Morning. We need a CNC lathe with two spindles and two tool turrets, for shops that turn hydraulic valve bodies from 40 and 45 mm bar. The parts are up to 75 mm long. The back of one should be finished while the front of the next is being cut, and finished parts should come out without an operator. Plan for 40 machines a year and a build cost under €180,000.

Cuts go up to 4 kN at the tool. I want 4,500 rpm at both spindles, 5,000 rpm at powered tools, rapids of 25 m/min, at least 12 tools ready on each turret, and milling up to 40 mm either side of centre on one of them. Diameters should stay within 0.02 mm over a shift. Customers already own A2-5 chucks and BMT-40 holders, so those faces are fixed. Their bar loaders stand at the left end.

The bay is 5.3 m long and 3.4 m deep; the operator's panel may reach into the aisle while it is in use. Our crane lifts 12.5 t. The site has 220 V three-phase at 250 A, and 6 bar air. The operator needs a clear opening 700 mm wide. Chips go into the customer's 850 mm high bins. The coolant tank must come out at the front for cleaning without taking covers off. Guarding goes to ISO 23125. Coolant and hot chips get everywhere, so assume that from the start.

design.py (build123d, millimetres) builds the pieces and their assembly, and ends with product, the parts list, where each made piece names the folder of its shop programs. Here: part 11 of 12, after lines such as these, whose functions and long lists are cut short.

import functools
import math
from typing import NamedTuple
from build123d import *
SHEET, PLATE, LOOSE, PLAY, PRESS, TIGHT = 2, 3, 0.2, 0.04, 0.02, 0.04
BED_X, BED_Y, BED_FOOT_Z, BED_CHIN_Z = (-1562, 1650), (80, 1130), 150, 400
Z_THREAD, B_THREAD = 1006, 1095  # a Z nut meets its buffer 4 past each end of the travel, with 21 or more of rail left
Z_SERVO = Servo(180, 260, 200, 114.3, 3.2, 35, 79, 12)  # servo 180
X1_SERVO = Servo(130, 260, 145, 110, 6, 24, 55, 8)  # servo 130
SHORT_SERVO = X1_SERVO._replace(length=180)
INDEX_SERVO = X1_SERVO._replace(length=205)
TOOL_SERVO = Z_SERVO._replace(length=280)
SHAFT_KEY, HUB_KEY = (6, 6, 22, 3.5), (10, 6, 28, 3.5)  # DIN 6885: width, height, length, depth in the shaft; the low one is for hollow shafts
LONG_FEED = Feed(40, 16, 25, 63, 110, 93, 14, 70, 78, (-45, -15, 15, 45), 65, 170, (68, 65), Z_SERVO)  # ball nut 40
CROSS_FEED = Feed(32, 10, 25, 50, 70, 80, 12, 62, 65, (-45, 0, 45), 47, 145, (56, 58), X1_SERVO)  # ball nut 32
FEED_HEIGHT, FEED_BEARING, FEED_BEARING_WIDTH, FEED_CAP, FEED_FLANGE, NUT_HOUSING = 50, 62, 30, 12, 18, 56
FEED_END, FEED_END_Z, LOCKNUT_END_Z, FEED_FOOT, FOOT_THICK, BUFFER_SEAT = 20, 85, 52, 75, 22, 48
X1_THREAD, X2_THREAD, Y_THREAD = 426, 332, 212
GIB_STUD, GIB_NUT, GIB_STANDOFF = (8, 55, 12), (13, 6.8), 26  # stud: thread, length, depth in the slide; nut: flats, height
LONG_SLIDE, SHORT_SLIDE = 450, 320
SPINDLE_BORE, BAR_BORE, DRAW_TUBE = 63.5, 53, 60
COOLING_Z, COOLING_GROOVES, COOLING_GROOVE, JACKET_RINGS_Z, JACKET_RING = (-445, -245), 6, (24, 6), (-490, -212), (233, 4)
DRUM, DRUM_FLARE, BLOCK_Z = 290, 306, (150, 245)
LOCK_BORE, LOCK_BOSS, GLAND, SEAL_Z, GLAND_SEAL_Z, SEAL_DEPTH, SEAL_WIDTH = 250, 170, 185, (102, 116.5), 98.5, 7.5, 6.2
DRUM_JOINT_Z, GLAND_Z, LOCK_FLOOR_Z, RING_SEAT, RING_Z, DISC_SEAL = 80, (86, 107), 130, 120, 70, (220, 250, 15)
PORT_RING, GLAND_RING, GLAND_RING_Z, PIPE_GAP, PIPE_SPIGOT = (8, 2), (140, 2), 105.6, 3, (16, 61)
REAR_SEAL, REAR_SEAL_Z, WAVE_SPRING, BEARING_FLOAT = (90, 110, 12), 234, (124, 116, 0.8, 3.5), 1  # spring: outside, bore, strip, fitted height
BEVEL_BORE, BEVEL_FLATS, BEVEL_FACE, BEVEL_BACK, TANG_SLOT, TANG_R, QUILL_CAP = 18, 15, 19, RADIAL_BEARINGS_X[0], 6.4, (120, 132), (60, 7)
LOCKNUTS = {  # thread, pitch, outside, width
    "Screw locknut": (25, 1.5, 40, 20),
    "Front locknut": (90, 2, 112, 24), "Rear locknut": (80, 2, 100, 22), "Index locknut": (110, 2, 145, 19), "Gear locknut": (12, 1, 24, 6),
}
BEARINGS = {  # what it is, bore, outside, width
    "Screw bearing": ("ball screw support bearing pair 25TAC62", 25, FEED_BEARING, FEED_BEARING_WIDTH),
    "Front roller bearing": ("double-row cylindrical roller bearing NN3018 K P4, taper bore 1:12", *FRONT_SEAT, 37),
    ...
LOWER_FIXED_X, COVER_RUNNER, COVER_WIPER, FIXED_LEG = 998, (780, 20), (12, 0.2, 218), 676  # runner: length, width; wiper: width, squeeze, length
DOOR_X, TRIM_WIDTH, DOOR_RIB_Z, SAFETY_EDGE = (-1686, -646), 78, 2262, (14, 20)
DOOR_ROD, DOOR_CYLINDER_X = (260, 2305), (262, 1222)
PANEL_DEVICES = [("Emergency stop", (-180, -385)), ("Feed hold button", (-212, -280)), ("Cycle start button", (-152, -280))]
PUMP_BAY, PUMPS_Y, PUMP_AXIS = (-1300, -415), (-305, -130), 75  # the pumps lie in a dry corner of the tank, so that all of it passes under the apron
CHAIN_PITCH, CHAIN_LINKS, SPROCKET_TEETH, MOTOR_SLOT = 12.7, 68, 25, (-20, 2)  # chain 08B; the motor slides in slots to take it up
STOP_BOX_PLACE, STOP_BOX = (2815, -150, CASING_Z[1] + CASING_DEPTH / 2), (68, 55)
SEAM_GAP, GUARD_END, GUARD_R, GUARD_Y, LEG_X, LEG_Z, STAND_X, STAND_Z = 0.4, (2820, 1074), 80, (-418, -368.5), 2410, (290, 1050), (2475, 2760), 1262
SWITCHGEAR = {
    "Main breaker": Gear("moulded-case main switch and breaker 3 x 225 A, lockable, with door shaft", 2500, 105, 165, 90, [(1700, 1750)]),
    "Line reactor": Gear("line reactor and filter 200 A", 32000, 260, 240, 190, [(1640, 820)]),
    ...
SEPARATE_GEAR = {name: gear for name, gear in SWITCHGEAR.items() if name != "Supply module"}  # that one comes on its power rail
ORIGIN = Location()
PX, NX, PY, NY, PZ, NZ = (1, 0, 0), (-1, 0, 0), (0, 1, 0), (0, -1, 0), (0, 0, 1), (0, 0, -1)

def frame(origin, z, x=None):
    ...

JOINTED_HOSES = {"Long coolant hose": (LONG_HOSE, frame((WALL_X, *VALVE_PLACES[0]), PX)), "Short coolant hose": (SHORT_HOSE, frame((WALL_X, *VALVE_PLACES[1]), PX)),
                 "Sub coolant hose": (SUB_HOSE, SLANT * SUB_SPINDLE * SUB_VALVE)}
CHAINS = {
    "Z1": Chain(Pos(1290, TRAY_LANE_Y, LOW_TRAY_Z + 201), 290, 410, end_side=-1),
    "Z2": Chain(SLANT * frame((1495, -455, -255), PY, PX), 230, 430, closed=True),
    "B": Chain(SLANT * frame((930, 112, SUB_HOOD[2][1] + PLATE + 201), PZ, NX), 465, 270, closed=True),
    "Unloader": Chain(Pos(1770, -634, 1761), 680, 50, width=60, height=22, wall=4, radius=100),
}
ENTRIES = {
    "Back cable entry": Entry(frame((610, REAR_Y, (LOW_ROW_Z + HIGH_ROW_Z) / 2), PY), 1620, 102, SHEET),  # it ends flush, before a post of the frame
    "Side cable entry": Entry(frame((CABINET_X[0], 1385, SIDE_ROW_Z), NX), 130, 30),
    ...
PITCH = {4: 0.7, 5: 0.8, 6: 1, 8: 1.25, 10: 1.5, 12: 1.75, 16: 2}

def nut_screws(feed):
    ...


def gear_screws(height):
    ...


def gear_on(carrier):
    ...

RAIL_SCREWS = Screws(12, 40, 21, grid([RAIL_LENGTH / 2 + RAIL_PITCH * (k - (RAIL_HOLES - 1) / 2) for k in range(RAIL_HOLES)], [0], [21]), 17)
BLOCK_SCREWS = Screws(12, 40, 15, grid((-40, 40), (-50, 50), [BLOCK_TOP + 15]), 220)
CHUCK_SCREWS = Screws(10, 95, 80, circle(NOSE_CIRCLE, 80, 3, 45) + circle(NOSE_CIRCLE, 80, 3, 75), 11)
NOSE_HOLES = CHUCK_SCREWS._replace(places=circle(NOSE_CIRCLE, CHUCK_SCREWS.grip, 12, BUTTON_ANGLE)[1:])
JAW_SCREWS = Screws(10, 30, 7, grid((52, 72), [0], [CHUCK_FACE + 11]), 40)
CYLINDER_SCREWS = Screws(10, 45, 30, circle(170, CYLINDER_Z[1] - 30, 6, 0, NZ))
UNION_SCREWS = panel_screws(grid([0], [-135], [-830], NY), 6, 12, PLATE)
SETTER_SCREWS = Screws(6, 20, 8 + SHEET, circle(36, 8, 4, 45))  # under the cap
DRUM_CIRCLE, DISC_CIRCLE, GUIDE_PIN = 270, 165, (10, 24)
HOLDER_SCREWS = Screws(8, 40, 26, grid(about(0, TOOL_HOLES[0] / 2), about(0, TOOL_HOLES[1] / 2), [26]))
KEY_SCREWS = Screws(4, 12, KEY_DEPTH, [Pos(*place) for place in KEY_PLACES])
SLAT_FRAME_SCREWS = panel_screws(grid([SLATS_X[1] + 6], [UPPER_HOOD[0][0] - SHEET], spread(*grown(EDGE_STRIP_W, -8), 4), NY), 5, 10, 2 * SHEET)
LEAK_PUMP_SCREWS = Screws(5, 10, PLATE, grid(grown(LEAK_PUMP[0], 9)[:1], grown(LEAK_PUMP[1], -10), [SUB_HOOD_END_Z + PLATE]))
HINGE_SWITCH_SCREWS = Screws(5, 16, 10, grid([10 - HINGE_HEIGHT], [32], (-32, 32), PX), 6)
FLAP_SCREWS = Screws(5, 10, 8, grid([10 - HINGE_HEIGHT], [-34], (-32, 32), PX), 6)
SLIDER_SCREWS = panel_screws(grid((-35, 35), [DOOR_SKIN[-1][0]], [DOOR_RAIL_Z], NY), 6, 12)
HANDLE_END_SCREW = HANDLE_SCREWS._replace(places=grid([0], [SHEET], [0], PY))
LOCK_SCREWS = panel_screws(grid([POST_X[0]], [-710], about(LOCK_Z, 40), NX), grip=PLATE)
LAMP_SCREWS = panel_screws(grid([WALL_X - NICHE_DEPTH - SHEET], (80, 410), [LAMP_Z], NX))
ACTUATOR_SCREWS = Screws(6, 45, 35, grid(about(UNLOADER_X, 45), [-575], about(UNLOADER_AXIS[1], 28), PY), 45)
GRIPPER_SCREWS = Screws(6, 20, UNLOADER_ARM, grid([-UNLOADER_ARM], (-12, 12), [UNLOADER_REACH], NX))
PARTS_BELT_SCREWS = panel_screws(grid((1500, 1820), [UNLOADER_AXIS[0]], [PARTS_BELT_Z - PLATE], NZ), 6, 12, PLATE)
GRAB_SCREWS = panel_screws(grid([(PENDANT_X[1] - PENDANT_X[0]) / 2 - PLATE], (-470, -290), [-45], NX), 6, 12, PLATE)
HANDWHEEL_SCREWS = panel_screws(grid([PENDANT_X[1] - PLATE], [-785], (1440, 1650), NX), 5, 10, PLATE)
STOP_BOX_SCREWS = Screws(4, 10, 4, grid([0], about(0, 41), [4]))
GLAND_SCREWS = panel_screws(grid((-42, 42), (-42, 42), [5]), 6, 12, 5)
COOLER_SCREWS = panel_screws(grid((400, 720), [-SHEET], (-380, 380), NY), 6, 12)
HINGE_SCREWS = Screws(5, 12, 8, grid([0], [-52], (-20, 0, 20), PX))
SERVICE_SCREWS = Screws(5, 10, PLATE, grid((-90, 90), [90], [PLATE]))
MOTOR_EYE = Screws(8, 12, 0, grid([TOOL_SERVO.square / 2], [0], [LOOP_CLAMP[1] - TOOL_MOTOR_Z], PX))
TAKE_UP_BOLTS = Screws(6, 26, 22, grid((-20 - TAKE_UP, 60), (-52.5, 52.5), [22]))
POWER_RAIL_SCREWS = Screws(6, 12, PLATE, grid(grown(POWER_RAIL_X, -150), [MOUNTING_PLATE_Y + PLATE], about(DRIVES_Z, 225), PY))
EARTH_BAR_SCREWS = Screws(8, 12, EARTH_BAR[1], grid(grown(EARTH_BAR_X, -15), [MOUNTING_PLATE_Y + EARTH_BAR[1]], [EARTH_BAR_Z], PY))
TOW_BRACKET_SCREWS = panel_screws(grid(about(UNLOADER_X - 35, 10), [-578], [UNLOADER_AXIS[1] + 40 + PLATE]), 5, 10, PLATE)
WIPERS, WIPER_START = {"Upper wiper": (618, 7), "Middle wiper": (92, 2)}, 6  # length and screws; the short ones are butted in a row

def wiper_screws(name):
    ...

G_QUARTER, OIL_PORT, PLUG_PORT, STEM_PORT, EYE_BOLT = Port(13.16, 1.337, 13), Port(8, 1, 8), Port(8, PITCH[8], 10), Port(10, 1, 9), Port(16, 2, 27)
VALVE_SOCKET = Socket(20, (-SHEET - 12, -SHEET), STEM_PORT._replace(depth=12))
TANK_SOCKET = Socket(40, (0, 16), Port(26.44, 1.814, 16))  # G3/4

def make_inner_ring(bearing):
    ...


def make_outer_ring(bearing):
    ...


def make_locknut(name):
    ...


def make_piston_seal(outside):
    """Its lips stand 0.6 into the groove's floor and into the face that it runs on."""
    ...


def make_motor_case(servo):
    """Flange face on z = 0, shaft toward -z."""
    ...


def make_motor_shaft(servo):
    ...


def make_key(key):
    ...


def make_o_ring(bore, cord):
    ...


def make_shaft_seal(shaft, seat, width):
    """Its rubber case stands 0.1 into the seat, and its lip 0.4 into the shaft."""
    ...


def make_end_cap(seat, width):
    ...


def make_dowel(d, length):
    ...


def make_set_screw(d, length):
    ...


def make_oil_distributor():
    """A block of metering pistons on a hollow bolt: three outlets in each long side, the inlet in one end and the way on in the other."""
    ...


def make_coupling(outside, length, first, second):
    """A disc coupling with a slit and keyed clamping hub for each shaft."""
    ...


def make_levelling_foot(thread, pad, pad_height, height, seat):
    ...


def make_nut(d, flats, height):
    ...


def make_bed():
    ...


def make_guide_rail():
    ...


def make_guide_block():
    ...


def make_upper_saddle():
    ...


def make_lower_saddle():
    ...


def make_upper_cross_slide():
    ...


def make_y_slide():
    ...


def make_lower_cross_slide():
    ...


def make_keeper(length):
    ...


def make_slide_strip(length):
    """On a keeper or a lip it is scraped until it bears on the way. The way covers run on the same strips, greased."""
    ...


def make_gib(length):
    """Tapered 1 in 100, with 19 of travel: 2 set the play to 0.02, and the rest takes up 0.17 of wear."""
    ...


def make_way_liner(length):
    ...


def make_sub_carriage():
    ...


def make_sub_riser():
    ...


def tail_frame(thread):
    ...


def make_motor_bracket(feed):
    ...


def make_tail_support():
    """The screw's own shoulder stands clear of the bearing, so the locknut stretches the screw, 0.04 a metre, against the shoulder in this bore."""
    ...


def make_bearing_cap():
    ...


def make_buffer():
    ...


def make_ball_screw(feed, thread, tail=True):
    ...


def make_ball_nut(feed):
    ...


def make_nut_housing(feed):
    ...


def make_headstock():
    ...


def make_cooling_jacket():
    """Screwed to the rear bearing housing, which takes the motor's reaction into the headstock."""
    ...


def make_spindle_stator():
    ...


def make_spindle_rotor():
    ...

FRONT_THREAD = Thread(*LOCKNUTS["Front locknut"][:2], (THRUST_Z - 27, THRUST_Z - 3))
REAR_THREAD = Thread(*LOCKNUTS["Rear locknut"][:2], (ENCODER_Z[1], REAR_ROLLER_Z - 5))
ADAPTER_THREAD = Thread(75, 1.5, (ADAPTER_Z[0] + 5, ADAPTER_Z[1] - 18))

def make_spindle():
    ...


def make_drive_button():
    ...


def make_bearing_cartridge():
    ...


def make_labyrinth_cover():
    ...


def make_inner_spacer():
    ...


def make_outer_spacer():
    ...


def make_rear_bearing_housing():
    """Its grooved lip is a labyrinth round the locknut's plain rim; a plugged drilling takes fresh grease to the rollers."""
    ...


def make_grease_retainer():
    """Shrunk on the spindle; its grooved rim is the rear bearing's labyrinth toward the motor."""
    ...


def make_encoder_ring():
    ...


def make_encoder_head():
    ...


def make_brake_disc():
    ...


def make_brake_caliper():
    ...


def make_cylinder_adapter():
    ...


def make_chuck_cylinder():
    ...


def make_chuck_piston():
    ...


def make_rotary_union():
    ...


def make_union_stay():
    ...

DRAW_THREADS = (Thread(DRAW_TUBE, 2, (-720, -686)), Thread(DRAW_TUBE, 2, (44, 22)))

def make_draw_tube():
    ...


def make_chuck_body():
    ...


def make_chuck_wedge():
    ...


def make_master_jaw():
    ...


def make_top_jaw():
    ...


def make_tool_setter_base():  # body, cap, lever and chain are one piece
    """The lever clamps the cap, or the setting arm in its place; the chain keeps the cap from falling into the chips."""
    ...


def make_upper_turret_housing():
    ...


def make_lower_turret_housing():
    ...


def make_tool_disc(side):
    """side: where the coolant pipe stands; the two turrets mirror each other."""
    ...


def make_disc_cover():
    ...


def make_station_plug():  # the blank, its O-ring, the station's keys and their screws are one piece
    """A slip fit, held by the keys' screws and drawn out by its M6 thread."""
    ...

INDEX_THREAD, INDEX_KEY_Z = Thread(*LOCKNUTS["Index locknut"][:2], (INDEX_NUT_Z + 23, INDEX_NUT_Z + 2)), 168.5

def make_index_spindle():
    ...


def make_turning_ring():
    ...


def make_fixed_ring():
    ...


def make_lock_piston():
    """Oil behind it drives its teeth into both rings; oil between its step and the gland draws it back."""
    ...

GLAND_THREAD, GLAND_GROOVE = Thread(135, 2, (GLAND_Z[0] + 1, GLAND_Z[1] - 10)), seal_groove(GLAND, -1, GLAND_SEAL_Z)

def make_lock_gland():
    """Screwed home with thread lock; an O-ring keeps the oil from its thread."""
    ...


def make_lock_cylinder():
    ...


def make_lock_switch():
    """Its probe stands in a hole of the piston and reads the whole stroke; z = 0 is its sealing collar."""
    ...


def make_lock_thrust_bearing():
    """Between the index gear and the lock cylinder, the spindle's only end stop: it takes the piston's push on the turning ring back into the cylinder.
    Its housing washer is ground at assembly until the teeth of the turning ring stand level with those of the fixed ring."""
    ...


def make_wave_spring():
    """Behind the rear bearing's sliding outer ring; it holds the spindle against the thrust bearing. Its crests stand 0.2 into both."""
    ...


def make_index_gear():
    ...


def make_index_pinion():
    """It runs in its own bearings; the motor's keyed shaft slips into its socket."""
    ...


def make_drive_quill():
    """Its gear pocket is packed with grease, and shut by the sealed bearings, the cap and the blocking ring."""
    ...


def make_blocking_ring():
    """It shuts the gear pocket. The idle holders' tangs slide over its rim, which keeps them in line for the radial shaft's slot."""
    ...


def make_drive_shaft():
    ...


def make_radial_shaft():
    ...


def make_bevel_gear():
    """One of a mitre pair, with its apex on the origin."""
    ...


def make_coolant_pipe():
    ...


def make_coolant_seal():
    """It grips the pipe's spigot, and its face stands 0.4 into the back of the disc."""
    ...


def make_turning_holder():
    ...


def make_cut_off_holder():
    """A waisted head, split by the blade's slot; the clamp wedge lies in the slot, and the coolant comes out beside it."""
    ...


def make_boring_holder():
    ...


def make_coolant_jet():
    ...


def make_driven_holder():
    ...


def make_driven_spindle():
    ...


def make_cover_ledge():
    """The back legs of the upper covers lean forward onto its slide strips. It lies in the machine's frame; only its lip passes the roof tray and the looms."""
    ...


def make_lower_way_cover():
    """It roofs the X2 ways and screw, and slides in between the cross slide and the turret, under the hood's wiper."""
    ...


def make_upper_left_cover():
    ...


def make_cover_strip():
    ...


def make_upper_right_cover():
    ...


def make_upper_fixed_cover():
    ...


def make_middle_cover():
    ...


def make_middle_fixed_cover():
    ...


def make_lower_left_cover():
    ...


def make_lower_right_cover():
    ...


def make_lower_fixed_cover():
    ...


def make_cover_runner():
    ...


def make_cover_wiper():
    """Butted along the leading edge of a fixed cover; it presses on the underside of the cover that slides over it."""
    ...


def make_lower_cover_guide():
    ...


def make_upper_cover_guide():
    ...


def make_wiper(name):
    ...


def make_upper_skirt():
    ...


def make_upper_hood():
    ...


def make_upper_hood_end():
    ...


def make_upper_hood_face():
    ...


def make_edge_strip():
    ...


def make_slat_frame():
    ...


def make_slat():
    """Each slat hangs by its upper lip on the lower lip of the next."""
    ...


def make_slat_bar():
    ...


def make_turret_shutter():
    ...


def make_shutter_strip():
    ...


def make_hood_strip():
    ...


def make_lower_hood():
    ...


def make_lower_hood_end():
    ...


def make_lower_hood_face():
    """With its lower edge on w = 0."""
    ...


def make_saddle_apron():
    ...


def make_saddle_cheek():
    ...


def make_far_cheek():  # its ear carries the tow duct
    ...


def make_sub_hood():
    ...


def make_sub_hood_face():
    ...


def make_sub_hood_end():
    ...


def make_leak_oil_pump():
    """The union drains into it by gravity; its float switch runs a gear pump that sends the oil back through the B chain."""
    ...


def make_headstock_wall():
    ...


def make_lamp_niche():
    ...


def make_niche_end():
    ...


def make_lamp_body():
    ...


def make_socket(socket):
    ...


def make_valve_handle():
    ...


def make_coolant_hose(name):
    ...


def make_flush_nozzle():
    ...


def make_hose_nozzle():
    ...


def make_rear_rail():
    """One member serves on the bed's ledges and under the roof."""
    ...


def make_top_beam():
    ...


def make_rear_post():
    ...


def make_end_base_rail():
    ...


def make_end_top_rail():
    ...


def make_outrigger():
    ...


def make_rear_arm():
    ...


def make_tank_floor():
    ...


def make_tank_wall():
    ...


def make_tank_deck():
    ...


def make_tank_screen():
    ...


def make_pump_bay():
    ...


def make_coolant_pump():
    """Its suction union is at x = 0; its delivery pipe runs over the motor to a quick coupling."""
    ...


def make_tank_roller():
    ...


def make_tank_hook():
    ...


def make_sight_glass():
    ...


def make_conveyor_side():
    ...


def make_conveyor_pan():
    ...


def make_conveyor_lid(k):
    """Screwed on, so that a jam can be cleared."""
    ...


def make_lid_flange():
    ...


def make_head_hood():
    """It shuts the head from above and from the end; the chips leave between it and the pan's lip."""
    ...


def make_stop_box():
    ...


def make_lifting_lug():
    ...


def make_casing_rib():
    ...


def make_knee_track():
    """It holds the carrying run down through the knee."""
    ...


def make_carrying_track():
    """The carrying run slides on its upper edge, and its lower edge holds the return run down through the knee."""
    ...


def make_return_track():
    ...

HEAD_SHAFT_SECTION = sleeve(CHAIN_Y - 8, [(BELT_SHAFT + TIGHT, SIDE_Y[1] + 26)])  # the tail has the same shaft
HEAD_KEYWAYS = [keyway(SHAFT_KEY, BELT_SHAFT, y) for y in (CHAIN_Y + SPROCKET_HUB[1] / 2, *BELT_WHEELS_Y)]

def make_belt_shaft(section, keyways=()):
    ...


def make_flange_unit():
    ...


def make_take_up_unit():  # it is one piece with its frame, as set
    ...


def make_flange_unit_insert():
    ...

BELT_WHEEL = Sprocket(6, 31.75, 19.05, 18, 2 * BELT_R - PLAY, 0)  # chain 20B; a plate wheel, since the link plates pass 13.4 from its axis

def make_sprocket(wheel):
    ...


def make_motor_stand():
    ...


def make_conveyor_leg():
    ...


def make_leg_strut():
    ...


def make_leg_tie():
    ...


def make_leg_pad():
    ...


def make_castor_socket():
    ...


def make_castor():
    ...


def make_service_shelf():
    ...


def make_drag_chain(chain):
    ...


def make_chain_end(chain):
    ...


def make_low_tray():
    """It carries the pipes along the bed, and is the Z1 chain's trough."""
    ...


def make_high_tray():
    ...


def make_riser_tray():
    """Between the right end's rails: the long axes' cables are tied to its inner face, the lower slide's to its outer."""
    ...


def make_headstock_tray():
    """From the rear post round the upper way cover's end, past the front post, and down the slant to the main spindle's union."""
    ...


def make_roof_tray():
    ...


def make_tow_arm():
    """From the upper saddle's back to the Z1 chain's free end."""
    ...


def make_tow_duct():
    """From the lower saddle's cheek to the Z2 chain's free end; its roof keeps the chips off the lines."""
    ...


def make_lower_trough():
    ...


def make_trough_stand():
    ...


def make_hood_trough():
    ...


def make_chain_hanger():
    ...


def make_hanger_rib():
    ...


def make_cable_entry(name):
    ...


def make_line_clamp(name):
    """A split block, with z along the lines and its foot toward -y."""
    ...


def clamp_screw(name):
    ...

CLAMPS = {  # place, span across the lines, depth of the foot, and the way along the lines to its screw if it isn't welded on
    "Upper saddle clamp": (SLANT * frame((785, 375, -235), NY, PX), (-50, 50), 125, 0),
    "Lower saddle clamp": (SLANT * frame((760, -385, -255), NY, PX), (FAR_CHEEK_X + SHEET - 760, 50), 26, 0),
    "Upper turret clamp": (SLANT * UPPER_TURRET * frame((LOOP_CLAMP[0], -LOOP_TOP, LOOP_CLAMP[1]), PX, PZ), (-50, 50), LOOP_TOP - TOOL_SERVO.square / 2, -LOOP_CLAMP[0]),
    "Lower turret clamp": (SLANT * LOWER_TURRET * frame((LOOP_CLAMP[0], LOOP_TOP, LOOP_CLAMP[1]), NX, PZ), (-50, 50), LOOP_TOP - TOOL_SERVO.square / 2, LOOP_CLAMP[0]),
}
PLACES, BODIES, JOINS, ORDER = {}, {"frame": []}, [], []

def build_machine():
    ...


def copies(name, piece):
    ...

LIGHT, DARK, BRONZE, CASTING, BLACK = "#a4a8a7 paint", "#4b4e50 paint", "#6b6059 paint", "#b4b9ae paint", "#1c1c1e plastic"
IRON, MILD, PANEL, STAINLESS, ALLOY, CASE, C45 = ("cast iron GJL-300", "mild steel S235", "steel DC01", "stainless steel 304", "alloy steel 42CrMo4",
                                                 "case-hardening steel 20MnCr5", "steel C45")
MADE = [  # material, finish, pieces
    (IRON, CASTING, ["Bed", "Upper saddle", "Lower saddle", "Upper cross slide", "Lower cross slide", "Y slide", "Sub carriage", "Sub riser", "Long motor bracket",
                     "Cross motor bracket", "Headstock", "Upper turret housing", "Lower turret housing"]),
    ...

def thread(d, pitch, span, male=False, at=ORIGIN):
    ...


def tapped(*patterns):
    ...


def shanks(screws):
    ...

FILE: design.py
def piece_list():
    pieces = {name: {"folder": name.lower().replace(" ", "_"), "material": material, "finish": finish} for material, finish, names in MADE for name in names}
    for name, male, cut in (("Spindle", True, (ADAPTER_THREAD, REAR_THREAD, FRONT_THREAD)), ("Cylinder adapter", False, [ADAPTER_THREAD]), ("Draw tube", True, DRAW_THREADS),
                            ("Index spindle", True, [INDEX_THREAD]), ("Lock cylinder", True, [GLAND_THREAD]), ("Lock gland", False, [GLAND_THREAD])):
        pieces[name]["threads"] = [thread(*each, male)[0] for each in cut]
    pieces["Spindle"]["threads"] += tapped(NOSE_HOLES)

    def buy(what, *parts, material="steel"):
        """Each part of a bought unit: name, finish, grams and, if it has any, threads."""
        for name, finish, grams, *threads in parts:
            pieces[name] = {"bought": what, "finish": finish, "material": material, "grams": grams, **({"threads": threads[0]} if threads else {})}

    for name in PLACES:
        if name.startswith(("Cap screw", "Button screw")):
            pieces[name] = {"bought": f"{'ISO4762' if name.startswith('Cap') else 'ISO7380'} {name.split()[-1]}", "finish": "blackened steel"}
    for name, what in (("Guide pin", "ISO2338 10x24"), ("Set screw M8x8", "ISO4026 M8x8"), ("Gib stud", "ISO4026 M8x55"), ("Nut M8", "ISO4032 M8"),
                       ("Port ring", "ORING 8x2"), ("Gland ring", "ORING 140x2"), ("Jacket ring", "ORING 233x4")):
        pieces[name] = {"bought": what, **({"material": "rubber NBR"} if what.startswith("ORING") else {})}
    for name, (what, bore, outside, width) in BEARINGS.items():
        grams = round(0.0024 * (outside ** 2 - bore ** 2) * width)
        buy(f"{what}, {bore} x {outside} x {width}", (f"{name} inner ring", "steel", grams), (f"{name} outer ring", "steel", grams))
    for name, gear in SEPARATE_GEAR.items():
        fastening, *threads = (", with rail clip",) if gear.on == "DIN rail" else (", with its screws", shanks(gear_screws(gear.height)))
        buy(gear.what + fastening, (name, "#3a3d40 plastic", gear.grams, *threads), material="PC V0")
    for name, chain in CHAINS.items():
        length, (end, place) = chain.lying + math.pi * chain.radius + chain.free, chain.end
        buy(f"drag chain {chain.width} x {chain.height}, radius {chain.radius}, cut to length, with bars or lids, end brackets, bolts and strain reliefs",
            (f"{name} drag chain", BLACK, round(0.00035 * chain.width * chain.height * length), shanks(chain.bolts(False))),
            (end, BLACK, round(0.3 * chain.width), shanks(chain.bolts(True).at(place.inverse()))), material="PA6-GF30")
    for name, (_, length, width, _) in ENTRIES.items():
        buy(f"split multi-cable grommet {length} x {width} with strain relief, IP54", (name, "black rubber", round(0.014 * length * width)), material="TPE")
    for name, (_, span, _, reach) in CLAMPS.items():
        buy(f"cable and hose clamp {span[1] - span[0]} with rubber inserts for the {name.lower()[:-6]}, {'with its screw' if reach else 'on a weld plate'}",
            (name, "stainless steel", 350, *[shanks(clamp_screw(name))] * bool(reach)), material=STAINLESS)
    for name, (d, pitch, outside, width) in LOCKNUTS.items():
        buy(f"precision locknut M{d} x {pitch}", (name, "blackened steel", round(0.006 * (outside ** 2 - d ** 2) * width), thread(d, pitch, (0, width))))
    for name, feed, length, grams in (("Long", LONG_FEED, Z_THREAD, 10500), ("B", LONG_FEED, B_THREAD, 11400),
                                      ("X1", CROSS_FEED, X1_THREAD, 3100), ("X2", CROSS_FEED, X2_THREAD, 2500), ("Y", CROSS_FEED, Y_THREAD, 1600)):
        ends = [thread(feed.journal, 1.5, (FEED_BEARING_WIDTH, LOCKNUT_END_Z), True, at)[0] for at in (ORIGIN, tail_frame(length))]
        buy(f"ground ball screw {feed.screw} x {feed.lead} C3, length and ends to order, preloaded flanged nut with its screws",
            (f"{name} ball screw", "steel", grams, ends[:1] if name == "Y" else ends),
            ("Long ball nut", "steel", 2040, shanks(nut_screws(feed))) if feed is LONG_FEED else ("Cross ball nut", "steel", 950, shanks(nut_screws(feed))))
    buy("servo motor 180, absolute encoder: 260 long with 3 kW, 20 N m and 3000 rpm, or 280 long with 3.7/5.5 kW, 23.5 N m and 6000 rpm",
        ("Long axis motor case", "black paint", 26700), ("Tool motor case", "black paint", 39500, tapped(MOTOR_EYE)), ("Long axis motor shaft", "steel", 1300))
    buy("servo motor 130, 3000 rpm, absolute encoder: braked, 260 long with 2.7 kW and 12 N m or 180 long with 2.5 kW and 8 N m; geared, 205 long with 1.2 kW, 15 N m and 750 rpm at its shaft",
        ("X1 motor case", "black paint", 15000), ("Short axis motor case", "black paint", 9500), ("Index motor case", "black paint", 10000), ("Short axis motor shaft", "steel", 550))
    buy("gear motor 220 V 0.2 kW, 12 rpm, 130 N m, with plug and a friction torque limiter, set to 45 N m, in its sprocket 08B of 25 teeth",
        ("Conveyor motor case", LIGHT, 13700), ("Conveyor motor shaft", "steel", 1000))
    buy("clamping disc coupling 68, bores 20 and 35, keyed, with its clamp screws", ("Long coupling", "aluminium", 550))
    buy("clamping disc coupling 56, bores 20 and 24, keyed, with its clamp screws", ("Cross coupling", "aluminium", 320))
    buy("roller guide, rail 45 x 1515 with its bolts M12 x 40 and flange blocks 45", ("Guide rail", "steel", 16900, shanks(RAIL_SCREWS)), ("Guide block", "steel", 3200, tapped(BLOCK_SCREWS)))
    buy("ball screw buffer ring 51 x 42", ("Buffer", "black rubber", 12), material="rubber PU")
    buy("double-acting piston seal 250 x 235 x 6.2, NBR", ("Outer piston seal", "black rubber", 42), material="rubber NBR")
    buy("symmetric double-acting seal for rod or piston 170 x 185 x 6.2, NBR", ("Inner piston seal", "black rubber", 31), material="rubber NBR")
    buy("radial shaft seal DIN 3760 220 x 250 x 15, FKM", ("Disc seal", "black rubber", 190), material="rubber FKM")
    buy("sealing end cap 60 x 7, NBR", ("Quill cap", "black rubber", 16), material="rubber NBR")
    buy("parallel key DIN 6885 A 6 x 6 x 22", ("Shaft key", "steel", 6))
    buy("parallel key DIN 6885-3 A 10 x 6 x 28", ("Hub key", "steel", 12))
    buy("radial shaft seal DIN 3760 90 x 110 x 12 with dust lip, FKM", ("Index seal", "black rubber", 55), material="rubber FKM")
    buy("bearing preload wave spring 124 x 116 x 0.8, six waves, free height 6, 500 N at 3.5", ("Wave spring", "steel", 10), material="spring steel")
    pieces["Wave spring"]["flexible"] = True
    buy("needle roller thrust bearing AXK 140180 with a washer of 1 and a housing washer of 3 that is ground to fit, 140 x 180 x 9", ("Lock thrust bearing", "steel", 580))
    buy("taper sealing plug DIN 906 M8 x 1, coated with sealant", ("Sealing plug", "zinc steel", 2, thread(*OIL_PORT[:2], (0, -OIL_PORT.depth), True)))
    buy("coolant transfer face seal 10 x 22, PU", ("Coolant seal", "#8c9094 rubber", 3), material="rubber PU")
    buy("pressure-proof inductive stroke sensor M12 x 1, 24 V, probe 5, one output at locked and one at unlocked",
        ("Lock switch", "stainless steel", 55, thread(12, 1, (0, LOCK_FLOOR_Z + 0.5 - BLOCK_Z[0]), True)), material=STAINLESS)
    buy("way oil piston distributor, six outlets 4, hollow bolt M10 x 1", ("Oil distributor", "brass", 210, thread(*STEM_PORT[:2], (0, 2 - STEM_PORT.depth), True)), material="brass C360")
    buy("levelling foot M30, pad 160, with lock nut", ("Levelling foot", "black paint", 8500, thread(30, 3.5, (80, 250), True)))
    buy("fixed castor 63, 300 kg, with levelling stem M20 and lock nut", ("Tank roller", "zinc steel", 1100, thread(20, 2.5, (82, 140), True)))
    buy("built-in spindle motor 210 x 220, 11/15 kW, 105 N m, 5000 rpm", ("Spindle stator", "copper", 38000), ("Spindle rotor", "steel", 12000))
    buy("magnetic ring encoder 128, 0.001 degree", ("Encoder ring", "steel", 900), ("Encoder head", BLACK, 120))
    buy("hydraulic disc brake caliper 400 N m", ("Brake caliper", "black paint", 3000))
    buy("rotating hydraulic cylinder, bore 135, passage 53, with check valves, stroke switches and mounting bolts", ("Chuck cylinder", "aluminium", 6700, shanks(CYLINDER_SCREWS)),
        ("Chuck piston", "steel", 3500, thread(DRAW_TUBE, 2, (-690, -720))), ("Rotary union", "aluminium", 3000, tapped(UNION_SCREWS)))
    buy("leak oil return unit: catch pot 0.6 l with float switch and gear pump 24 V 30 W, 4 l/min at 3 bar, with its screws", ("Leak oil pump", "aluminium", 1400, shanks(LEAK_PUMP_SCREWS)), material="aluminium")
    buy("three-jaw power chuck 169, A2-5, passage 53, with its mounting bolts", ("Chuck body", "steel", 10870, shanks(CHUCK_SCREWS)), ("Chuck wedge", "blackened steel", 900, thread(DRAW_TUBE, 2, (26, 44))),
        ("Master jaw", "steel", 380, tapped(JAW_SCREWS)))
    buy("hard stepped top jaw for a 6 in chuck, with its bolts", ("Top jaw", "steel", 435, shanks(JAW_SCREWS)))
    buy("base of a removable tool setting arm, with clamp lever, chained cap and its screws", ("Tool setter base", "blackened steel", 1100, shanks(SETTER_SCREWS)))
    buy("BMT-40 blanking plug with O-ring, puller thread, keys and their screws", ("Station plug", "steel", 220, shanks(KEY_SCREWS) + thread(6, PITCH[6], (0, -12))))
    buy("BMT-40 turning holder with O-ring spigot, 20 x 20 tool, wedge clamp and bolts", ("Turning holder", "blackened steel", 3500, shanks(HOLDER_SCREWS)))
    buy("BMT-40 cut-off holder for a 26 blade, with O-ring spigot, clamp wedge, coolant ways and bolts", ("Cut-off holder", "steel", 2700, shanks(HOLDER_SCREWS)))
    buy("BMT-40 boring holder 32, centre height 85, with O-ring spigot, coolant ways and bolts", ("Boring holder", "blackened steel", 4180, shanks(HOLDER_SCREWS)))
    buy("BMT-40 radial driven holder ER25 with O-ring shank and bolts, 6000 rpm", ("Driven holder", "steel", 2280, shanks(HOLDER_SCREWS)), ("Driven spindle", "steel", 750))
    for name, (length, _) in WIPERS.items():
        buy(f"steel-backed way wiper 38 x {length}, with its screws", (name, "#7d817f paint", round(0.7 * length), shanks(wiper_screws(name))))
    buy("telescopic way cover, six slats 366 wide in a guide frame, stroke 214", ("Slat frame", "stainless steel", 1050, tapped(SLAT_FRAME_SCREWS)), ("Slat", "stainless steel", 145), material=STAINLESS)
    buy("tube machine lamp 24 V 20 W, IP67", ("Lamp body", "#d9dcdc plastic", 1100, tapped(LAMP_SCREWS)), material="aluminium")
    buy("segmented coolant hose 3/8 with valve and nozzle", ("Valve handle", "#f0701e plastic", 4), ("Hose nozzle", "#f0701e plastic", 6),
        *[(name, "#14508c plastic", grams, thread(10, 1, (0, -10), True, valve)) for (name, (_, valve)), grams in zip(JOINTED_HOSES.items(), (100, 85, 75))], material="acetal (POM)")
    buy("flushing nozzle, bore 6, M10 x 1", ("Flush nozzle", "#f0701e plastic", 30, thread(10, 1, (0, -10), True)), material="acetal (POM)")
    buy("door switch with guard locking, 24 V", ("Door switch", "#c0281e plastic", 350, tapped(LOCK_SCREWS)), ("Switch tongue", "steel", 30))
    buy("pressure-sensitive safety edge 14 x 20, 24 V, self-adhesive, cut to length, with end resistor", ("Safety edge", "#4b4e50 rubber", 480), material="rubber EPDM")
    buy("safety hinge switch 24 V, two contacts, with its screws", ("Hinge switch", DARK, 260, shanks(HINGE_SWITCH_SCREWS)), ("Hinge switch wing", DARK, 180, shanks(FLAP_SCREWS)))
    buy("safety window, glass on polycarbonate, 12 thick", ("Window", "clear", 7200), material="PC")
    buy("tubular handle 28 x 580", ("Handle bar", "aluminium", 240), ("Handle end", BLACK, 60, tapped(HANDLE_END_SCREW)), material="aluminium")
    buy("roller slide for doors, rail 36 x 1930 with two sliders", ("Door rail", "zinc steel", 4200), ("Door slider", "zinc steel", 350, tapped(SLIDER_SCREWS)))
    buy("floating rod coupler M16 x 1.5", ("Rod coupler", "#27478f paint", 300, thread(16, 1.5, (0, -12), True) + thread(16, 1.5, (48, 26))))
    buy("air cylinder 40 x 840 with feet, cushions and sensors, both ports in its rear cap", ("Door cylinder", "aluminium", 3600),
        ("Door cylinder rod", "chrome", 1600, thread(16, 1.5, (0, 24), True, frame((DOOR_X[1] + 26, *DOOR_ROD), PX))))
    buy("signal tower 60, three lamps, 24 V 6 W, folding foot", ("Tower body", "#e6e6e2 plastic", 400), ("Green lens", "#2c8f68 plastic", 70),
        ("Amber lens", "#e0922e plastic", 70), ("Red lens", "#d8434a plastic", 70), material="PC")
    buy("guided rodless air cylinder 32 x 1340 with sensors", ("Unloader cylinder", "aluminium", 7000), ("Unloader carriage", "aluminium", 700, tapped(ACTUATOR_SCREWS)))
    buy("hydraulic rotary actuator 180 degrees, 40 N m, with sensors, a lever for an outside stop and two air ways through its shaft",
        ("Swing actuator", "aluminium", 2600, tapped(TOW_BRACKET_SCREWS)), ("Swing shaft", "steel", 1400))
    buy("shock absorber M12 x 1, stroke 10, 15 J, with stop collar and lock nut", ("Shock absorber", "blackened steel", 45, thread(12, 1, (0, 30), True)))
    buy("two-finger parallel gripper, air cylinder 32 with rack and pinion, stroke 20, 125 N a finger at 5 bar", ("Part gripper", "aluminium", 450, tapped(GRIPPER_SCREWS)),
        ("Gripper finger", "steel", 85))
    buy("belt conveyor 150 x 490 with drum motor 24 V 25 W", ("Parts conveyor", "#2e5a46 plastic", 6000, tapped(PARTS_BELT_SCREWS)), material="aluminium")
    buy("CNC display and keyboard unit 15 in, 24 V 30 W", ("Display", "#28282a plastic", 4600), ("Keypad keys", "#b9bbbb plastic", 100), material="PC-ABS V0")
    collars = [thread(22, 1.5, (PLATE, -20), at=Pos(*place))[0] for _, place in PANEL_DEVICES]
    buy("machine operator's panel 24 V with the handwheel's connector and collars for 22 devices", ("Switch panel", "#6a686c plastic", 2690, collars), ("Panel keys", "#ecebe6 plastic", 510), material="PC-ABS V0")
    for name, what, finish in (("Emergency stop", "emergency stop button, two contacts,", "#d8242c plastic"), ("Feed hold button", "red push button", "#d05a62 plastic"),
                               ("Cycle start button", "green push button", "#3c9a9c plastic")):
        buy(f"{what} 24 V, M22", (name, finish, 30, thread(22, 1.5, (PLATE, -18), True)), material="PA6")
    buy("capped data socket, M22", ("Data port", BLACK, 30, thread(22, 1.5, (0, -20), True)), material="PA6")
    buy(f"self-adhesive wiper strip 12 x 5 x {COVER_WIPER[2]}, NBR", ("Cover wiper", "black rubber", 16), material="rubber NBR")
    buy("thin panel nut M22 x 1.5", ("Panel nut", "zinc steel", 10, thread(22, 1.5, (0, 5))))
    buy("tubular handle 24 x 280", ("Grab bar", "chrome", 210, tapped(GRAB_SCREWS)))
    buy("handwheel pulse generator 5 V with holder", ("Handwheel unit", BLACK, 600, tapped(HANDWHEEL_SCREWS)), material="ABS")
    buy("guarded foot switch 24 V", ("Pedal guard", "#b9bcba paint", 1300), ("Pedal", "#6f8f5e paint", 400), material="aluminium")
    buy("horizontal multistage coolant pump 220 V 0.75 kW, 40 l/min, 5 bar, with suction union G3/4, quick coupling and plug",
        ("Coolant pump", "black paint", 13000, thread(*TANK_SOCKET.port[:2], (-12, 0), True, frame((0, 0, PUMP_AXIS), NX))))
    buy("level sight glass G3/4 with seal", ("Sight glass", "clear", 12, thread(*TANK_SOCKET.port[:2], (0, -12), True)), material="PA12")
    buy("hinged steel belt with a roller chain at each edge, pitch 31.75, 240 wide, cleats 25 high on every eighth link", ("Conveyor belt", "blackened steel", 85000))
    buy(f"roller chain 08B, {CHAIN_LINKS} links", ("Drive chain", "blackened steel", 600))
    buy("enclosure for one 22 device, IP66, with gland and screws", ("Stop box", "#e8c51c plastic", 150, thread(22, 1.5, (STOP_BOX[1], STOP_BOX[1] - 25)) + shanks(STOP_BOX_SCREWS)), material="PC")
    buy("housed bearing UC 204: flange unit FL, or take-up unit T with its screw, frame and bolts, travel 40", ("Flange unit insert", "steel", 120), ("Flange unit", DARK, 330),
        ("Take-up unit", DARK, 1600, shanks(TAKE_UP_BOLTS)))
    buy("swivel castor 100 with brake and M20 stem", ("Castor", "zinc steel", 1950, thread(20, 2.5, (LEG_Z[0], LEG_Z[0] + 50), True)))
    buy("cabinet hinge with stop at 110 degrees, weld-on wing and screws", ("Hinge leaf", "black paint", 200, shanks(HINGE_SCREWS)), ("Hinge wing", "black paint", 150))
    buy("flanged weld-on earth stud M6 with ring lug, lock washer and nut", ("Earth stud", "zinc steel", 20))
    buy("quarter-turn cabinet lock with cam and friction spring, M22", ("Cabinet lock", BLACK, 50, thread(22, 1.5, (0, -20), True)), ("Lock cam", "zinc steel", 90))
    buy("self-adhesive hollow door seal 10 x 20, EPDM", ("Door seal", "black rubber", 520), material="rubber EPDM")
    supply = SWITCHGEAR["Supply module"]
    buy(f"{supply.what} on its power rail for seven drive modules, DC link 300 V 200 A, with its screws",
        ("Power rail", "#3a3d40 paint", 9000 + supply.grams, tapped(*gear_on("Power rail")) + shanks(POWER_RAIL_SCREWS)), material="aluminium")
    buy("DIN rail 35 x 7.5", ("DIN rail", "zinc steel", 310))
    buy("self-adhesive slotted wiring duct 80 x 100 with cover", ("Wiring duct", "#8e9496 plastic", 1900), material="PVC")
    buy("earth bar 30 x 5 with six terminals and its screws", ("Earth bar", "copper", 900, shanks(EARTH_BAR_SCREWS)), material="copper")
    buy("cable gland M63 x 1.5 with strain relief, on a sealed flange with its screws", ("Mains gland", "#8e9496 plastic", 220, shanks(GLAND_SCREWS)), material="PA6")
    buy("coolant manifold with four solenoid valves 24 V 8 W, 10 bar, and its screws", ("Coolant manifold", "brass", 5200, shanks(SERVICE_SCREWS)), material="brass C360")
    buy("lockable door handle of the main breaker, M22", ("Isolator handle", "#c0281e plastic", 200, thread(22, 1.5, (0, -20), True)), material="PA6")
    buy("cabinet heat exchanger 220 V 120 W, 80 W/K", ("Cabinet cooler", LIGHT, 14000, tapped(COOLER_SCREWS)))
    buy("hydraulic power pack 220 V 1.5 kW, 60 l, 40 bar, 20 l/min, with relief valve, gauge and seven NG6 valves; for each chuck a reducing valve 5 to 21 bar, a gauge and a pressure switch",
        ("Power pack", LIGHT, 79000))
    buy("spindle oil chiller 220 V 1.5 kW", ("Spindle chiller", LIGHT, 65000))
    buy("automatic way lubricator 220 V 25 W, 2 l, 15 bar, with its screws", ("Lubricator", "#d9d2b0 plastic", 3200, shanks(SERVICE_SCREWS)))
    buy("air service unit G1/4: dump valve, filter, regulator, soft start and three 5/2 valves 24 V, 6 bar; the door's valve behind a second regulator, sealed at 1.2 bar; with its screws",
        ("Air unit", "aluminium", 2400, shanks(SERVICE_SCREWS)))
    return pieces


if __name__ == "__main__":
    build_machine()
    assembly = Compound(children=[
        *copies("Bed", make_bed()),  # Bed
        *copies("Levelling foot", make_levelling_foot(30, 160, 60, 250, BED_FOOT_Z)),  # Levelling foot
        *copies("Guide rail", make_guide_rail()),  # Guide rail
        *copies("Guide block", make_guide_block()),  # Guide block
        *copies("Long ball screw", make_ball_screw(LONG_FEED, Z_THREAD)),  # Long ball screw
        *copies("B ball screw", make_ball_screw(LONG_FEED, B_THREAD)),  # B ball screw
        *copies("Long ball nut", make_ball_nut(LONG_FEED)),  # Long ball nut
        *copies("Long nut housing", make_nut_housing(LONG_FEED)),  # Long nut housing
        *copies("Long motor bracket", make_motor_bracket(LONG_FEED)),  # Long motor bracket
        *copies("Bearing cap", make_bearing_cap()),  # Bearing cap
        *copies("Buffer", make_buffer()),  # Buffer
        *copies("Tail support", make_tail_support()),  # Tail support
        *copies("Long coupling", make_coupling(*LONG_FEED.coupling, FEED_END, Z_SERVO.shaft)),  # Long coupling
        *copies("Long axis motor case", make_motor_case(Z_SERVO)),  # Long axis motor case
        *copies("Long axis motor shaft", make_motor_shaft(Z_SERVO)),  # Long axis motor shaft
        *copies("Upper saddle", make_upper_saddle()),  # Upper saddle
        *copies("Oil distributor", make_oil_distributor()),  # Oil distributor
        *copies("Sub carriage", make_sub_carriage()),  # Sub carriage
        *copies("Lower saddle", make_lower_saddle()),  # Lower saddle
        *copies("Lower fixed cover", make_lower_fixed_cover()),  # Lower fixed cover
        *copies("Cover wiper", make_cover_wiper()),  # Cover wiper
        *copies("Cover runner", make_cover_runner()),  # Cover runner
        *copies("Lower left cover", make_lower_left_cover()),  # Lower left cover
        *copies("Lower right cover", make_lower_right_cover()),  # Lower right cover
        *copies("Upper cover guide", make_upper_cover_guide()),  # Upper cover guide
        *copies("Middle fixed cover", make_middle_fixed_cover()),  # Middle fixed cover
        *copies("Middle cover", make_middle_cover()),  # Middle cover
        *copies("Lower cover guide", make_lower_cover_guide()),  # Lower cover guide
        *copies("Sub riser", make_sub_riser()),  # Sub riser
        *copies("X1 ball screw", make_ball_screw(CROSS_FEED, X1_THREAD)),  # X1 ball screw
        *copies("Cross ball nut", make_ball_nut(CROSS_FEED)),  # Cross ball nut
        *copies("Cross nut housing", make_nut_housing(CROSS_FEED)),  # Cross nut housing
        *copies("Cross motor bracket", make_motor_bracket(CROSS_FEED)),  # Cross motor bracket
        *copies("Screw bearing inner ring", make_inner_ring("Screw bearing")),  # Screw bearing inner ring
        *copies("Screw bearing outer ring", make_outer_ring("Screw bearing")),  # Screw bearing outer ring
        *copies("Screw locknut", make_locknut("Screw locknut")),  # Screw locknut
        *copies("Cross coupling", make_coupling(*CROSS_FEED.coupling, FEED_END, X1_SERVO.shaft)),  # Cross coupling
        *copies("X1 motor case", make_motor_case(X1_SERVO)),  # X1 motor case
        *copies("Upper cross slide", make_upper_cross_slide()),  # Upper cross slide
        *copies("Long way liner", make_way_liner(LONG_SLIDE)),  # Long way liner
        *copies("Long keeper", make_keeper(LONG_SLIDE)),  # Long keeper
        *copies("Long gib", make_gib(LONG_SLIDE)),  # Long gib
        *copies("Gib stud", make_set_screw(*GIB_STUD[:2])),  # Gib stud
        *copies("Nut M8", make_nut(GIB_STUD[0], *GIB_NUT)),  # Nut M8
        *copies("Slat bar", make_slat_bar()),  # Slat bar
        *copies("Y ball screw", make_ball_screw(CROSS_FEED, Y_THREAD, tail=False)),  # Y ball screw
        *copies("Short axis motor case", make_motor_case(SHORT_SERVO)),  # Short axis motor case
        *copies("Short axis motor shaft", make_motor_shaft(SHORT_SERVO)),  # Short axis motor shaft
        *copies("Y slide", make_y_slide()),  # Y slide
        *copies("Short way liner", make_way_liner(SHORT_SLIDE)),  # Short way liner
        *copies("Slide strip", make_slide_strip(SHORT_SLIDE)),  # Slide strip
        *copies("Short keeper", make_keeper(SHORT_SLIDE)),  # Short keeper
        *copies("Short gib", make_gib(SHORT_SLIDE)),  # Short gib
        *copies("X2 ball screw", make_ball_screw(CROSS_FEED, X2_THREAD)),  # X2 ball screw
        *copies("Lower cross slide", make_lower_cross_slide()),  # Lower cross slide
        *copies("Upper fixed cover", make_upper_fixed_cover()),  # Upper fixed cover
        *copies("Upper right cover", make_upper_right_cover()),  # Upper right cover
        *copies("Upper skirt", make_upper_skirt()),  # Upper skirt
        *copies("Upper turret housing", make_upper_turret_housing()),  # Upper turret housing
        *copies("Pinion bearing inner ring", make_inner_ring("Pinion bearing")),  # Pinion bearing inner ring
        *copies("Pinion bearing outer ring", make_outer_ring("Pinion bearing")),  # Pinion bearing outer ring
        *copies("Index pinion", make_index_pinion()),  # Index pinion
        *copies("Coolant pipe", make_coolant_pipe()),  # Coolant pipe
        *copies("Coolant seal", make_coolant_seal()),  # Coolant seal
        *copies("Set screw M8x8", make_set_screw(8, 8)),  # Set screw M8x8

        *copies("Port ring", make_o_ring(*PORT_RING)),  # Port ring
        *copies("Sealing plug", make_set_screw(OIL_PORT.d, OIL_PORT.depth)),  # Sealing plug
        *copies("Index spindle", make_index_spindle()),  # Index spindle
        *copies("Turning ring", make_turning_ring()),  # Turning ring
        *copies("Fixed ring", make_fixed_ring()),  # Fixed ring
        *copies("Disc seal", make_shaft_seal(*DISC_SEAL)),  # Disc seal
        *copies("Index seal", make_shaft_seal(*REAR_SEAL)),  # Index seal
        *copies("Lock cylinder", make_lock_cylinder()),  # Lock cylinder
        *copies("Guide pin", make_dowel(*GUIDE_PIN)),  # Guide pin
        *copies("Lock switch", make_lock_switch()),  # Lock switch
        *copies("Lock thrust bearing", make_lock_thrust_bearing()),  # Lock thrust bearing
        *copies("Wave spring", make_wave_spring()),  # Wave spring
        *copies("Gland ring", make_o_ring(*GLAND_RING)),  # Gland ring
        *copies("Lock piston", make_lock_piston()),  # Lock piston
        *copies("Outer piston seal", make_piston_seal(LOCK_BORE)),  # Outer piston seal
        *copies("Inner piston seal", make_piston_seal(GLAND)),  # Inner piston seal
        *copies("Lock gland", make_lock_gland()),  # Lock gland
        *copies("Index front bearing inner ring", make_inner_ring("Index front bearing")),  # Index front bearing inner ring
        *copies("Index front bearing outer ring", make_outer_ring("Index front bearing")),  # Index front bearing outer ring
        *copies("Hub key", make_key(HUB_KEY)),  # Hub key
        *copies("Index gear", make_index_gear()),  # Index gear
        *copies("Index locknut", make_locknut("Index locknut")),  # Index locknut
        *copies("Index rear bearing inner ring", make_inner_ring("Index rear bearing")),  # Index rear bearing inner ring
        *copies("Index rear bearing outer ring", make_outer_ring("Index rear bearing")),  # Index rear bearing outer ring
        *copies("Upper tool disc", make_tool_disc(-1)),  # Upper tool disc
        *copies("Drive quill", make_drive_quill()),  # Drive quill
        *copies("Drive shaft bearing inner ring", make_inner_ring("Drive shaft bearing")),  # Drive shaft bearing inner ring
        *copies("Drive shaft bearing outer ring", make_outer_ring("Drive shaft bearing")),  # Drive shaft bearing outer ring
        *copies("Drive shaft", make_drive_shaft()),  # Drive shaft
        *copies("Bevel gear", make_bevel_gear()),  # Bevel gear
        *copies("Radial shaft", make_radial_shaft()),  # Radial shaft
        *copies("Quill cap", make_end_cap(*QUILL_CAP)),  # Quill cap
        *copies("Gear locknut", make_locknut("Gear locknut")),  # Gear locknut
        *copies("Blocking ring", make_blocking_ring()),  # Blocking ring
        *copies("Disc cover", make_disc_cover()),  # Disc cover
        *copies("Index motor case", make_motor_case(INDEX_SERVO)),  # Index motor case
        *copies("Shaft key", make_key(SHAFT_KEY)),  # Shaft key
        *copies("Tool motor case", make_motor_case(TOOL_SERVO)),  # Tool motor case
        *copies("Upper turret clamp", make_line_clamp("Upper turret clamp")),  # Upper turret clamp
        *copies("Station plug", make_station_plug()),  # Station plug
        *copies("Cut-off holder", make_cut_off_holder()),  # Cut-off holder
        *copies("Boring holder", make_boring_holder()),  # Boring holder
        *copies("Coolant jet", make_coolant_jet()),  # Coolant jet
        *copies("Turning holder", make_turning_holder()),  # Turning holder
        *copies("Driven holder", make_driven_holder()),  # Driven holder
        *copies("Driven spindle", make_driven_spindle()),  # Driven spindle
        *copies("Lower turret housing", make_lower_turret_housing()),  # Lower turret housing
        *copies("Lower tool disc", make_tool_disc(1)),  # Lower tool disc
        *copies("Lower turret clamp", make_line_clamp("Lower turret clamp")),  # Lower turret clamp
        *copies("Headstock", make_headstock()),  # Headstock
        *copies("Cooling jacket", make_cooling_jacket()),  # Cooling jacket
        *copies("Jacket ring", make_o_ring(*JACKET_RING)),  # Jacket ring
        *copies("Spindle stator", make_spindle_stator()),  # Spindle stator
        *copies("Spindle", make_spindle()),  # Spindle
        *copies("Drive button", make_drive_button()),  # Drive button
        *copies("Labyrinth cover", make_labyrinth_cover()),  # Labyrinth cover
        *copies("Front roller bearing inner ring", make_inner_ring("Front roller bearing")),  # Front roller bearing inner ring
        *copies("Front roller bearing outer ring", make_outer_ring("Front roller bearing")),  # Front roller bearing outer ring
        *copies("Inner spacer", make_inner_spacer()),  # Inner spacer
        *copies("Outer spacer", make_outer_spacer()),  # Outer spacer
        *copies("Thrust bearing inner ring", make_inner_ring("Thrust bearing")),  # Thrust bearing inner ring
        *copies("Thrust bearing outer ring", make_outer_ring("Thrust bearing")),  # Thrust bearing outer ring
        *copies("Front locknut", make_locknut("Front locknut")),  # Front locknut
        *copies("Bearing cartridge", make_bearing_cartridge()),  # Bearing cartridge
        *copies("Spindle rotor", make_spindle_rotor()),  # Spindle rotor
        *copies("Rear roller bearing inner ring", make_inner_ring("Rear roller bearing")),  # Rear roller bearing inner ring
        *copies("Rear roller bearing outer ring", make_outer_ring("Rear roller bearing")),  # Rear roller bearing outer ring
        *copies("Rear bearing housing", make_rear_bearing_housing()),  # Rear bearing housing
        *copies("Grease retainer", make_grease_retainer()),  # Grease retainer
        *copies("Rear locknut", make_locknut("Rear locknut")),  # Rear locknut
        *copies("Encoder ring", make_encoder_ring()),  # Encoder ring
        *copies("Encoder head", make_encoder_head()),  # Encoder head
        *copies("Union stay", make_union_stay()),  # Union stay
        *copies("Brake disc", make_brake_disc()),  # Brake disc
        *copies("Brake caliper", make_brake_caliper()),  # Brake caliper
        *copies("Cylinder adapter", make_cylinder_adapter()),  # Cylinder adapter
        *copies("Chuck cylinder", make_chuck_cylinder()),  # Chuck cylinder
        *copies("Chuck piston", make_chuck_piston()),  # Chuck piston
        *copies("Rotary union", make_rotary_union()),  # Rotary union
        *copies("Draw tube", make_draw_tube()),  # Draw tube
        *copies("Chuck body", make_chuck_body()),  # Chuck body
        *copies("Chuck wedge", make_chuck_wedge()),  # Chuck wedge
        *copies("Master jaw", make_master_jaw()),  # Master jaw
        *copies("Top jaw", make_top_jaw()),  # Top jaw
        *copies("Upper saddle clamp", make_line_clamp("Upper saddle clamp")),  # Upper saddle clamp
        *copies("Slat frame", make_slat_frame()),  # Slat frame
        *copies("Slat", make_slat()),  # Slat
        *copies("Upper hood", make_upper_hood()),  # Upper hood
        *copies("Upper hood face", make_upper_hood_face()),  # Upper hood face
        *copies("Upper hood end", make_upper_hood_end()),  # Upper hood end
        *copies("Turret shutter", make_turret_shutter()),  # Turret shutter
        *copies("Shutter strip", make_shutter_strip()),  # Shutter strip
        *copies("Edge strip", make_edge_strip()),  # Edge strip
        *copies("Upper left cover", make_upper_left_cover()),  # Upper left cover
        *copies("Cover strip", make_cover_strip()),  # Cover strip
        *copies("Saddle apron", make_saddle_apron()),  # Saddle apron
        *copies("Lower way cover", make_lower_way_cover()),  # Lower way cover
        *copies("Cover ledge", make_cover_ledge()),  # Cover ledge
        *copies("Saddle cheek", make_saddle_cheek()),  # Saddle cheek
        *copies("Far cheek", make_far_cheek()),  # Far cheek
        *copies("Lower saddle clamp", make_line_clamp("Lower saddle clamp")),  # Lower saddle clamp
        *copies("Tow duct", make_tow_duct()),  # Tow duct
        *copies("Cheek cable entry", make_cable_entry("Cheek cable entry")),  # Cheek cable entry
        *copies("Lower hood", make_lower_hood()),  # Lower hood
        *copies("Lower hood face", make_lower_hood_face()),  # Lower hood face
        *copies("Lower hood end", make_lower_hood_end()),  # Lower hood end
        *copies("Hood strip", make_hood_strip()),  # Hood strip
        *copies("Sub hood", make_sub_hood()),  # Sub hood
        *copies("Sub hood face", make_sub_hood_face()),  # Sub hood face
        *copies("Valve socket", make_socket(VALVE_SOCKET)),  # Valve socket
        *copies("Hood trough", make_hood_trough()),  # Hood trough
        *copies("Sub hood end", make_sub_hood_end()),  # Sub hood end
        *copies("Leak oil pump", make_leak_oil_pump()),  # Leak oil pump
        *copies("Hood cable entry", make_cable_entry("Hood cable entry")),  # Hood cable entry
        *copies("Headstock wall", make_headstock_wall()),  # Headstock wall
        *copies("Lamp niche", make_lamp_niche()),  # Lamp niche
        *copies("Niche end", make_niche_end()),  # Niche end
        *copies("Lamp body", make_lamp_body()),  # Lamp body
        *copies("Middle wiper", make_wiper("Middle wiper")),  # Middle wiper
        *copies("Upper wiper", make_wiper("Upper wiper")),  # Upper wiper
        *copies("Tool setter base", make_tool_setter_base()),  # Tool setter base
        *copies("Long coolant hose", make_coolant_hose("Long coolant hose")),  # Long coolant hose
        *copies("Valve handle", make_valve_handle()),  # Valve handle
        *copies("Hose nozzle", make_hose_nozzle()),  # Hose nozzle
        *copies("Short coolant hose", make_coolant_hose("Short coolant hose")),  # Short coolant hose
        *copies("Sub coolant hose", make_coolant_hose("Sub coolant hose")),  # Sub coolant hose
        *copies("Flush nozzle", make_flush_nozzle()),  # Flush nozzle
        *copies("Rear rail", make_rear_rail()),  # Rear rail
        *copies("Rear post", make_rear_post()),  # Rear post
        *copies("End base rail", make_end_base_rail()),  # End base rail
        *copies("Top beam", make_top_beam()),  # Top beam
        *copies("End top rail", make_end_top_rail()),  # End top rail
        *copies("Outrigger", make_outrigger()),  # Outrigger
        *copies("Rear arm", make_rear_arm()),  # Rear arm
        *copies("Service shelf", make_service_shelf()),  # Service shelf
        *copies("Low tray", make_low_tray()),  # Low tray
        *copies("High tray", make_high_tray()),  # High tray
        *copies("Headstock tray", make_headstock_tray()),  # Headstock tray
        *copies("Riser tray", make_riser_tray()),  # Riser tray
        *copies("Roof tray", make_roof_tray()),  # Roof tray
        *copies("Tow arm", make_tow_arm()),  # Tow arm
        *copies("Z1 drag chain", make_drag_chain(CHAINS["Z1"])),  # Z1 drag chain
        *copies("Wide chain end", make_chain_end(CHAINS["Z1"])),  # Wide chain end
        *copies("Trough stand", make_trough_stand()),  # Trough stand
        *copies("Lower trough", make_lower_trough()),  # Lower trough
        *copies("Z2 drag chain", make_drag_chain(CHAINS["Z2"])),  # Z2 drag chain
        *copies("Chain hanger", make_chain_hanger()),  # Chain hanger
        *copies("Hanger rib", make_hanger_rib()),  # Hanger rib
        *copies("B drag chain", make_drag_chain(CHAINS["B"])),  # B drag chain
        *copies("Tank floor", make_tank_floor()),  # Tank floor
        *copies("Tank wall", make_tank_wall()),  # Tank wall
        *copies("Tank screen", make_tank_screen()),  # Tank screen
        *copies("Tank deck", make_tank_deck()),  # Tank deck
        *copies("Pump bay", make_pump_bay()),  # Pump bay
        *copies("Tank hook", make_tank_hook()),  # Tank hook
        *copies("Tank socket", make_socket(TANK_SOCKET)),  # Tank socket
        *copies("Sight glass", make_sight_glass()),  # Sight glass
        *copies("Tank roller", make_tank_roller()),  # Tank roller
        *copies("Coolant pump", make_coolant_pump()),  # Coolant pump
        *copies("Conveyor pan", make_conveyor_pan()),  # Conveyor pan
        *copies("Conveyor side", make_conveyor_side()),  # Conveyor side
        *copies("Lower conveyor lid", make_conveyor_lid(0)),  # Lower conveyor lid
        *copies("Upper conveyor lid", make_conveyor_lid(1)),  # Upper conveyor lid
        *copies("Lid flange", make_lid_flange()),  # Lid flange
        *copies("Head hood", make_head_hood()),  # Head hood
        *copies("Lifting lug", make_lifting_lug()),  # Lifting lug
        *copies("Knee track", make_knee_track()),  # Knee track
        *copies("Stop box", make_stop_box()),  # Stop box
        *copies("Casing rib", make_casing_rib()),  # Casing rib
        *copies("Carrying track", make_carrying_track()),  # Carrying track
        *copies("Return track", make_return_track()),  # Return track
        *copies("Leg pad", make_leg_pad()),  # Leg pad
        *copies("Conveyor leg", make_conveyor_leg()),  # Conveyor leg
        *copies("Leg strut", make_leg_strut()),  # Leg strut
        *copies("Castor socket", make_castor_socket()),  # Castor socket
        *copies("Leg tie", make_leg_tie()),  # Leg tie
        *copies("Motor stand", make_motor_stand()),  # Motor stand
        *copies("Castor", make_castor()),  # Castor
        *copies("Belt wheel", make_sprocket(BELT_WHEEL)),  # Belt wheel
        *copies("Conveyor head shaft", make_belt_shaft(HEAD_SHAFT_SECTION, HEAD_KEYWAYS)),  # Conveyor head shaft
        *copies("Flange unit", make_flange_unit()),  # Flange unit
        *copies("Flange unit insert", make_flange_unit_insert()),  # Flange unit insert
        *copies("Take-up unit", make_take_up_unit()),  # Take-up unit
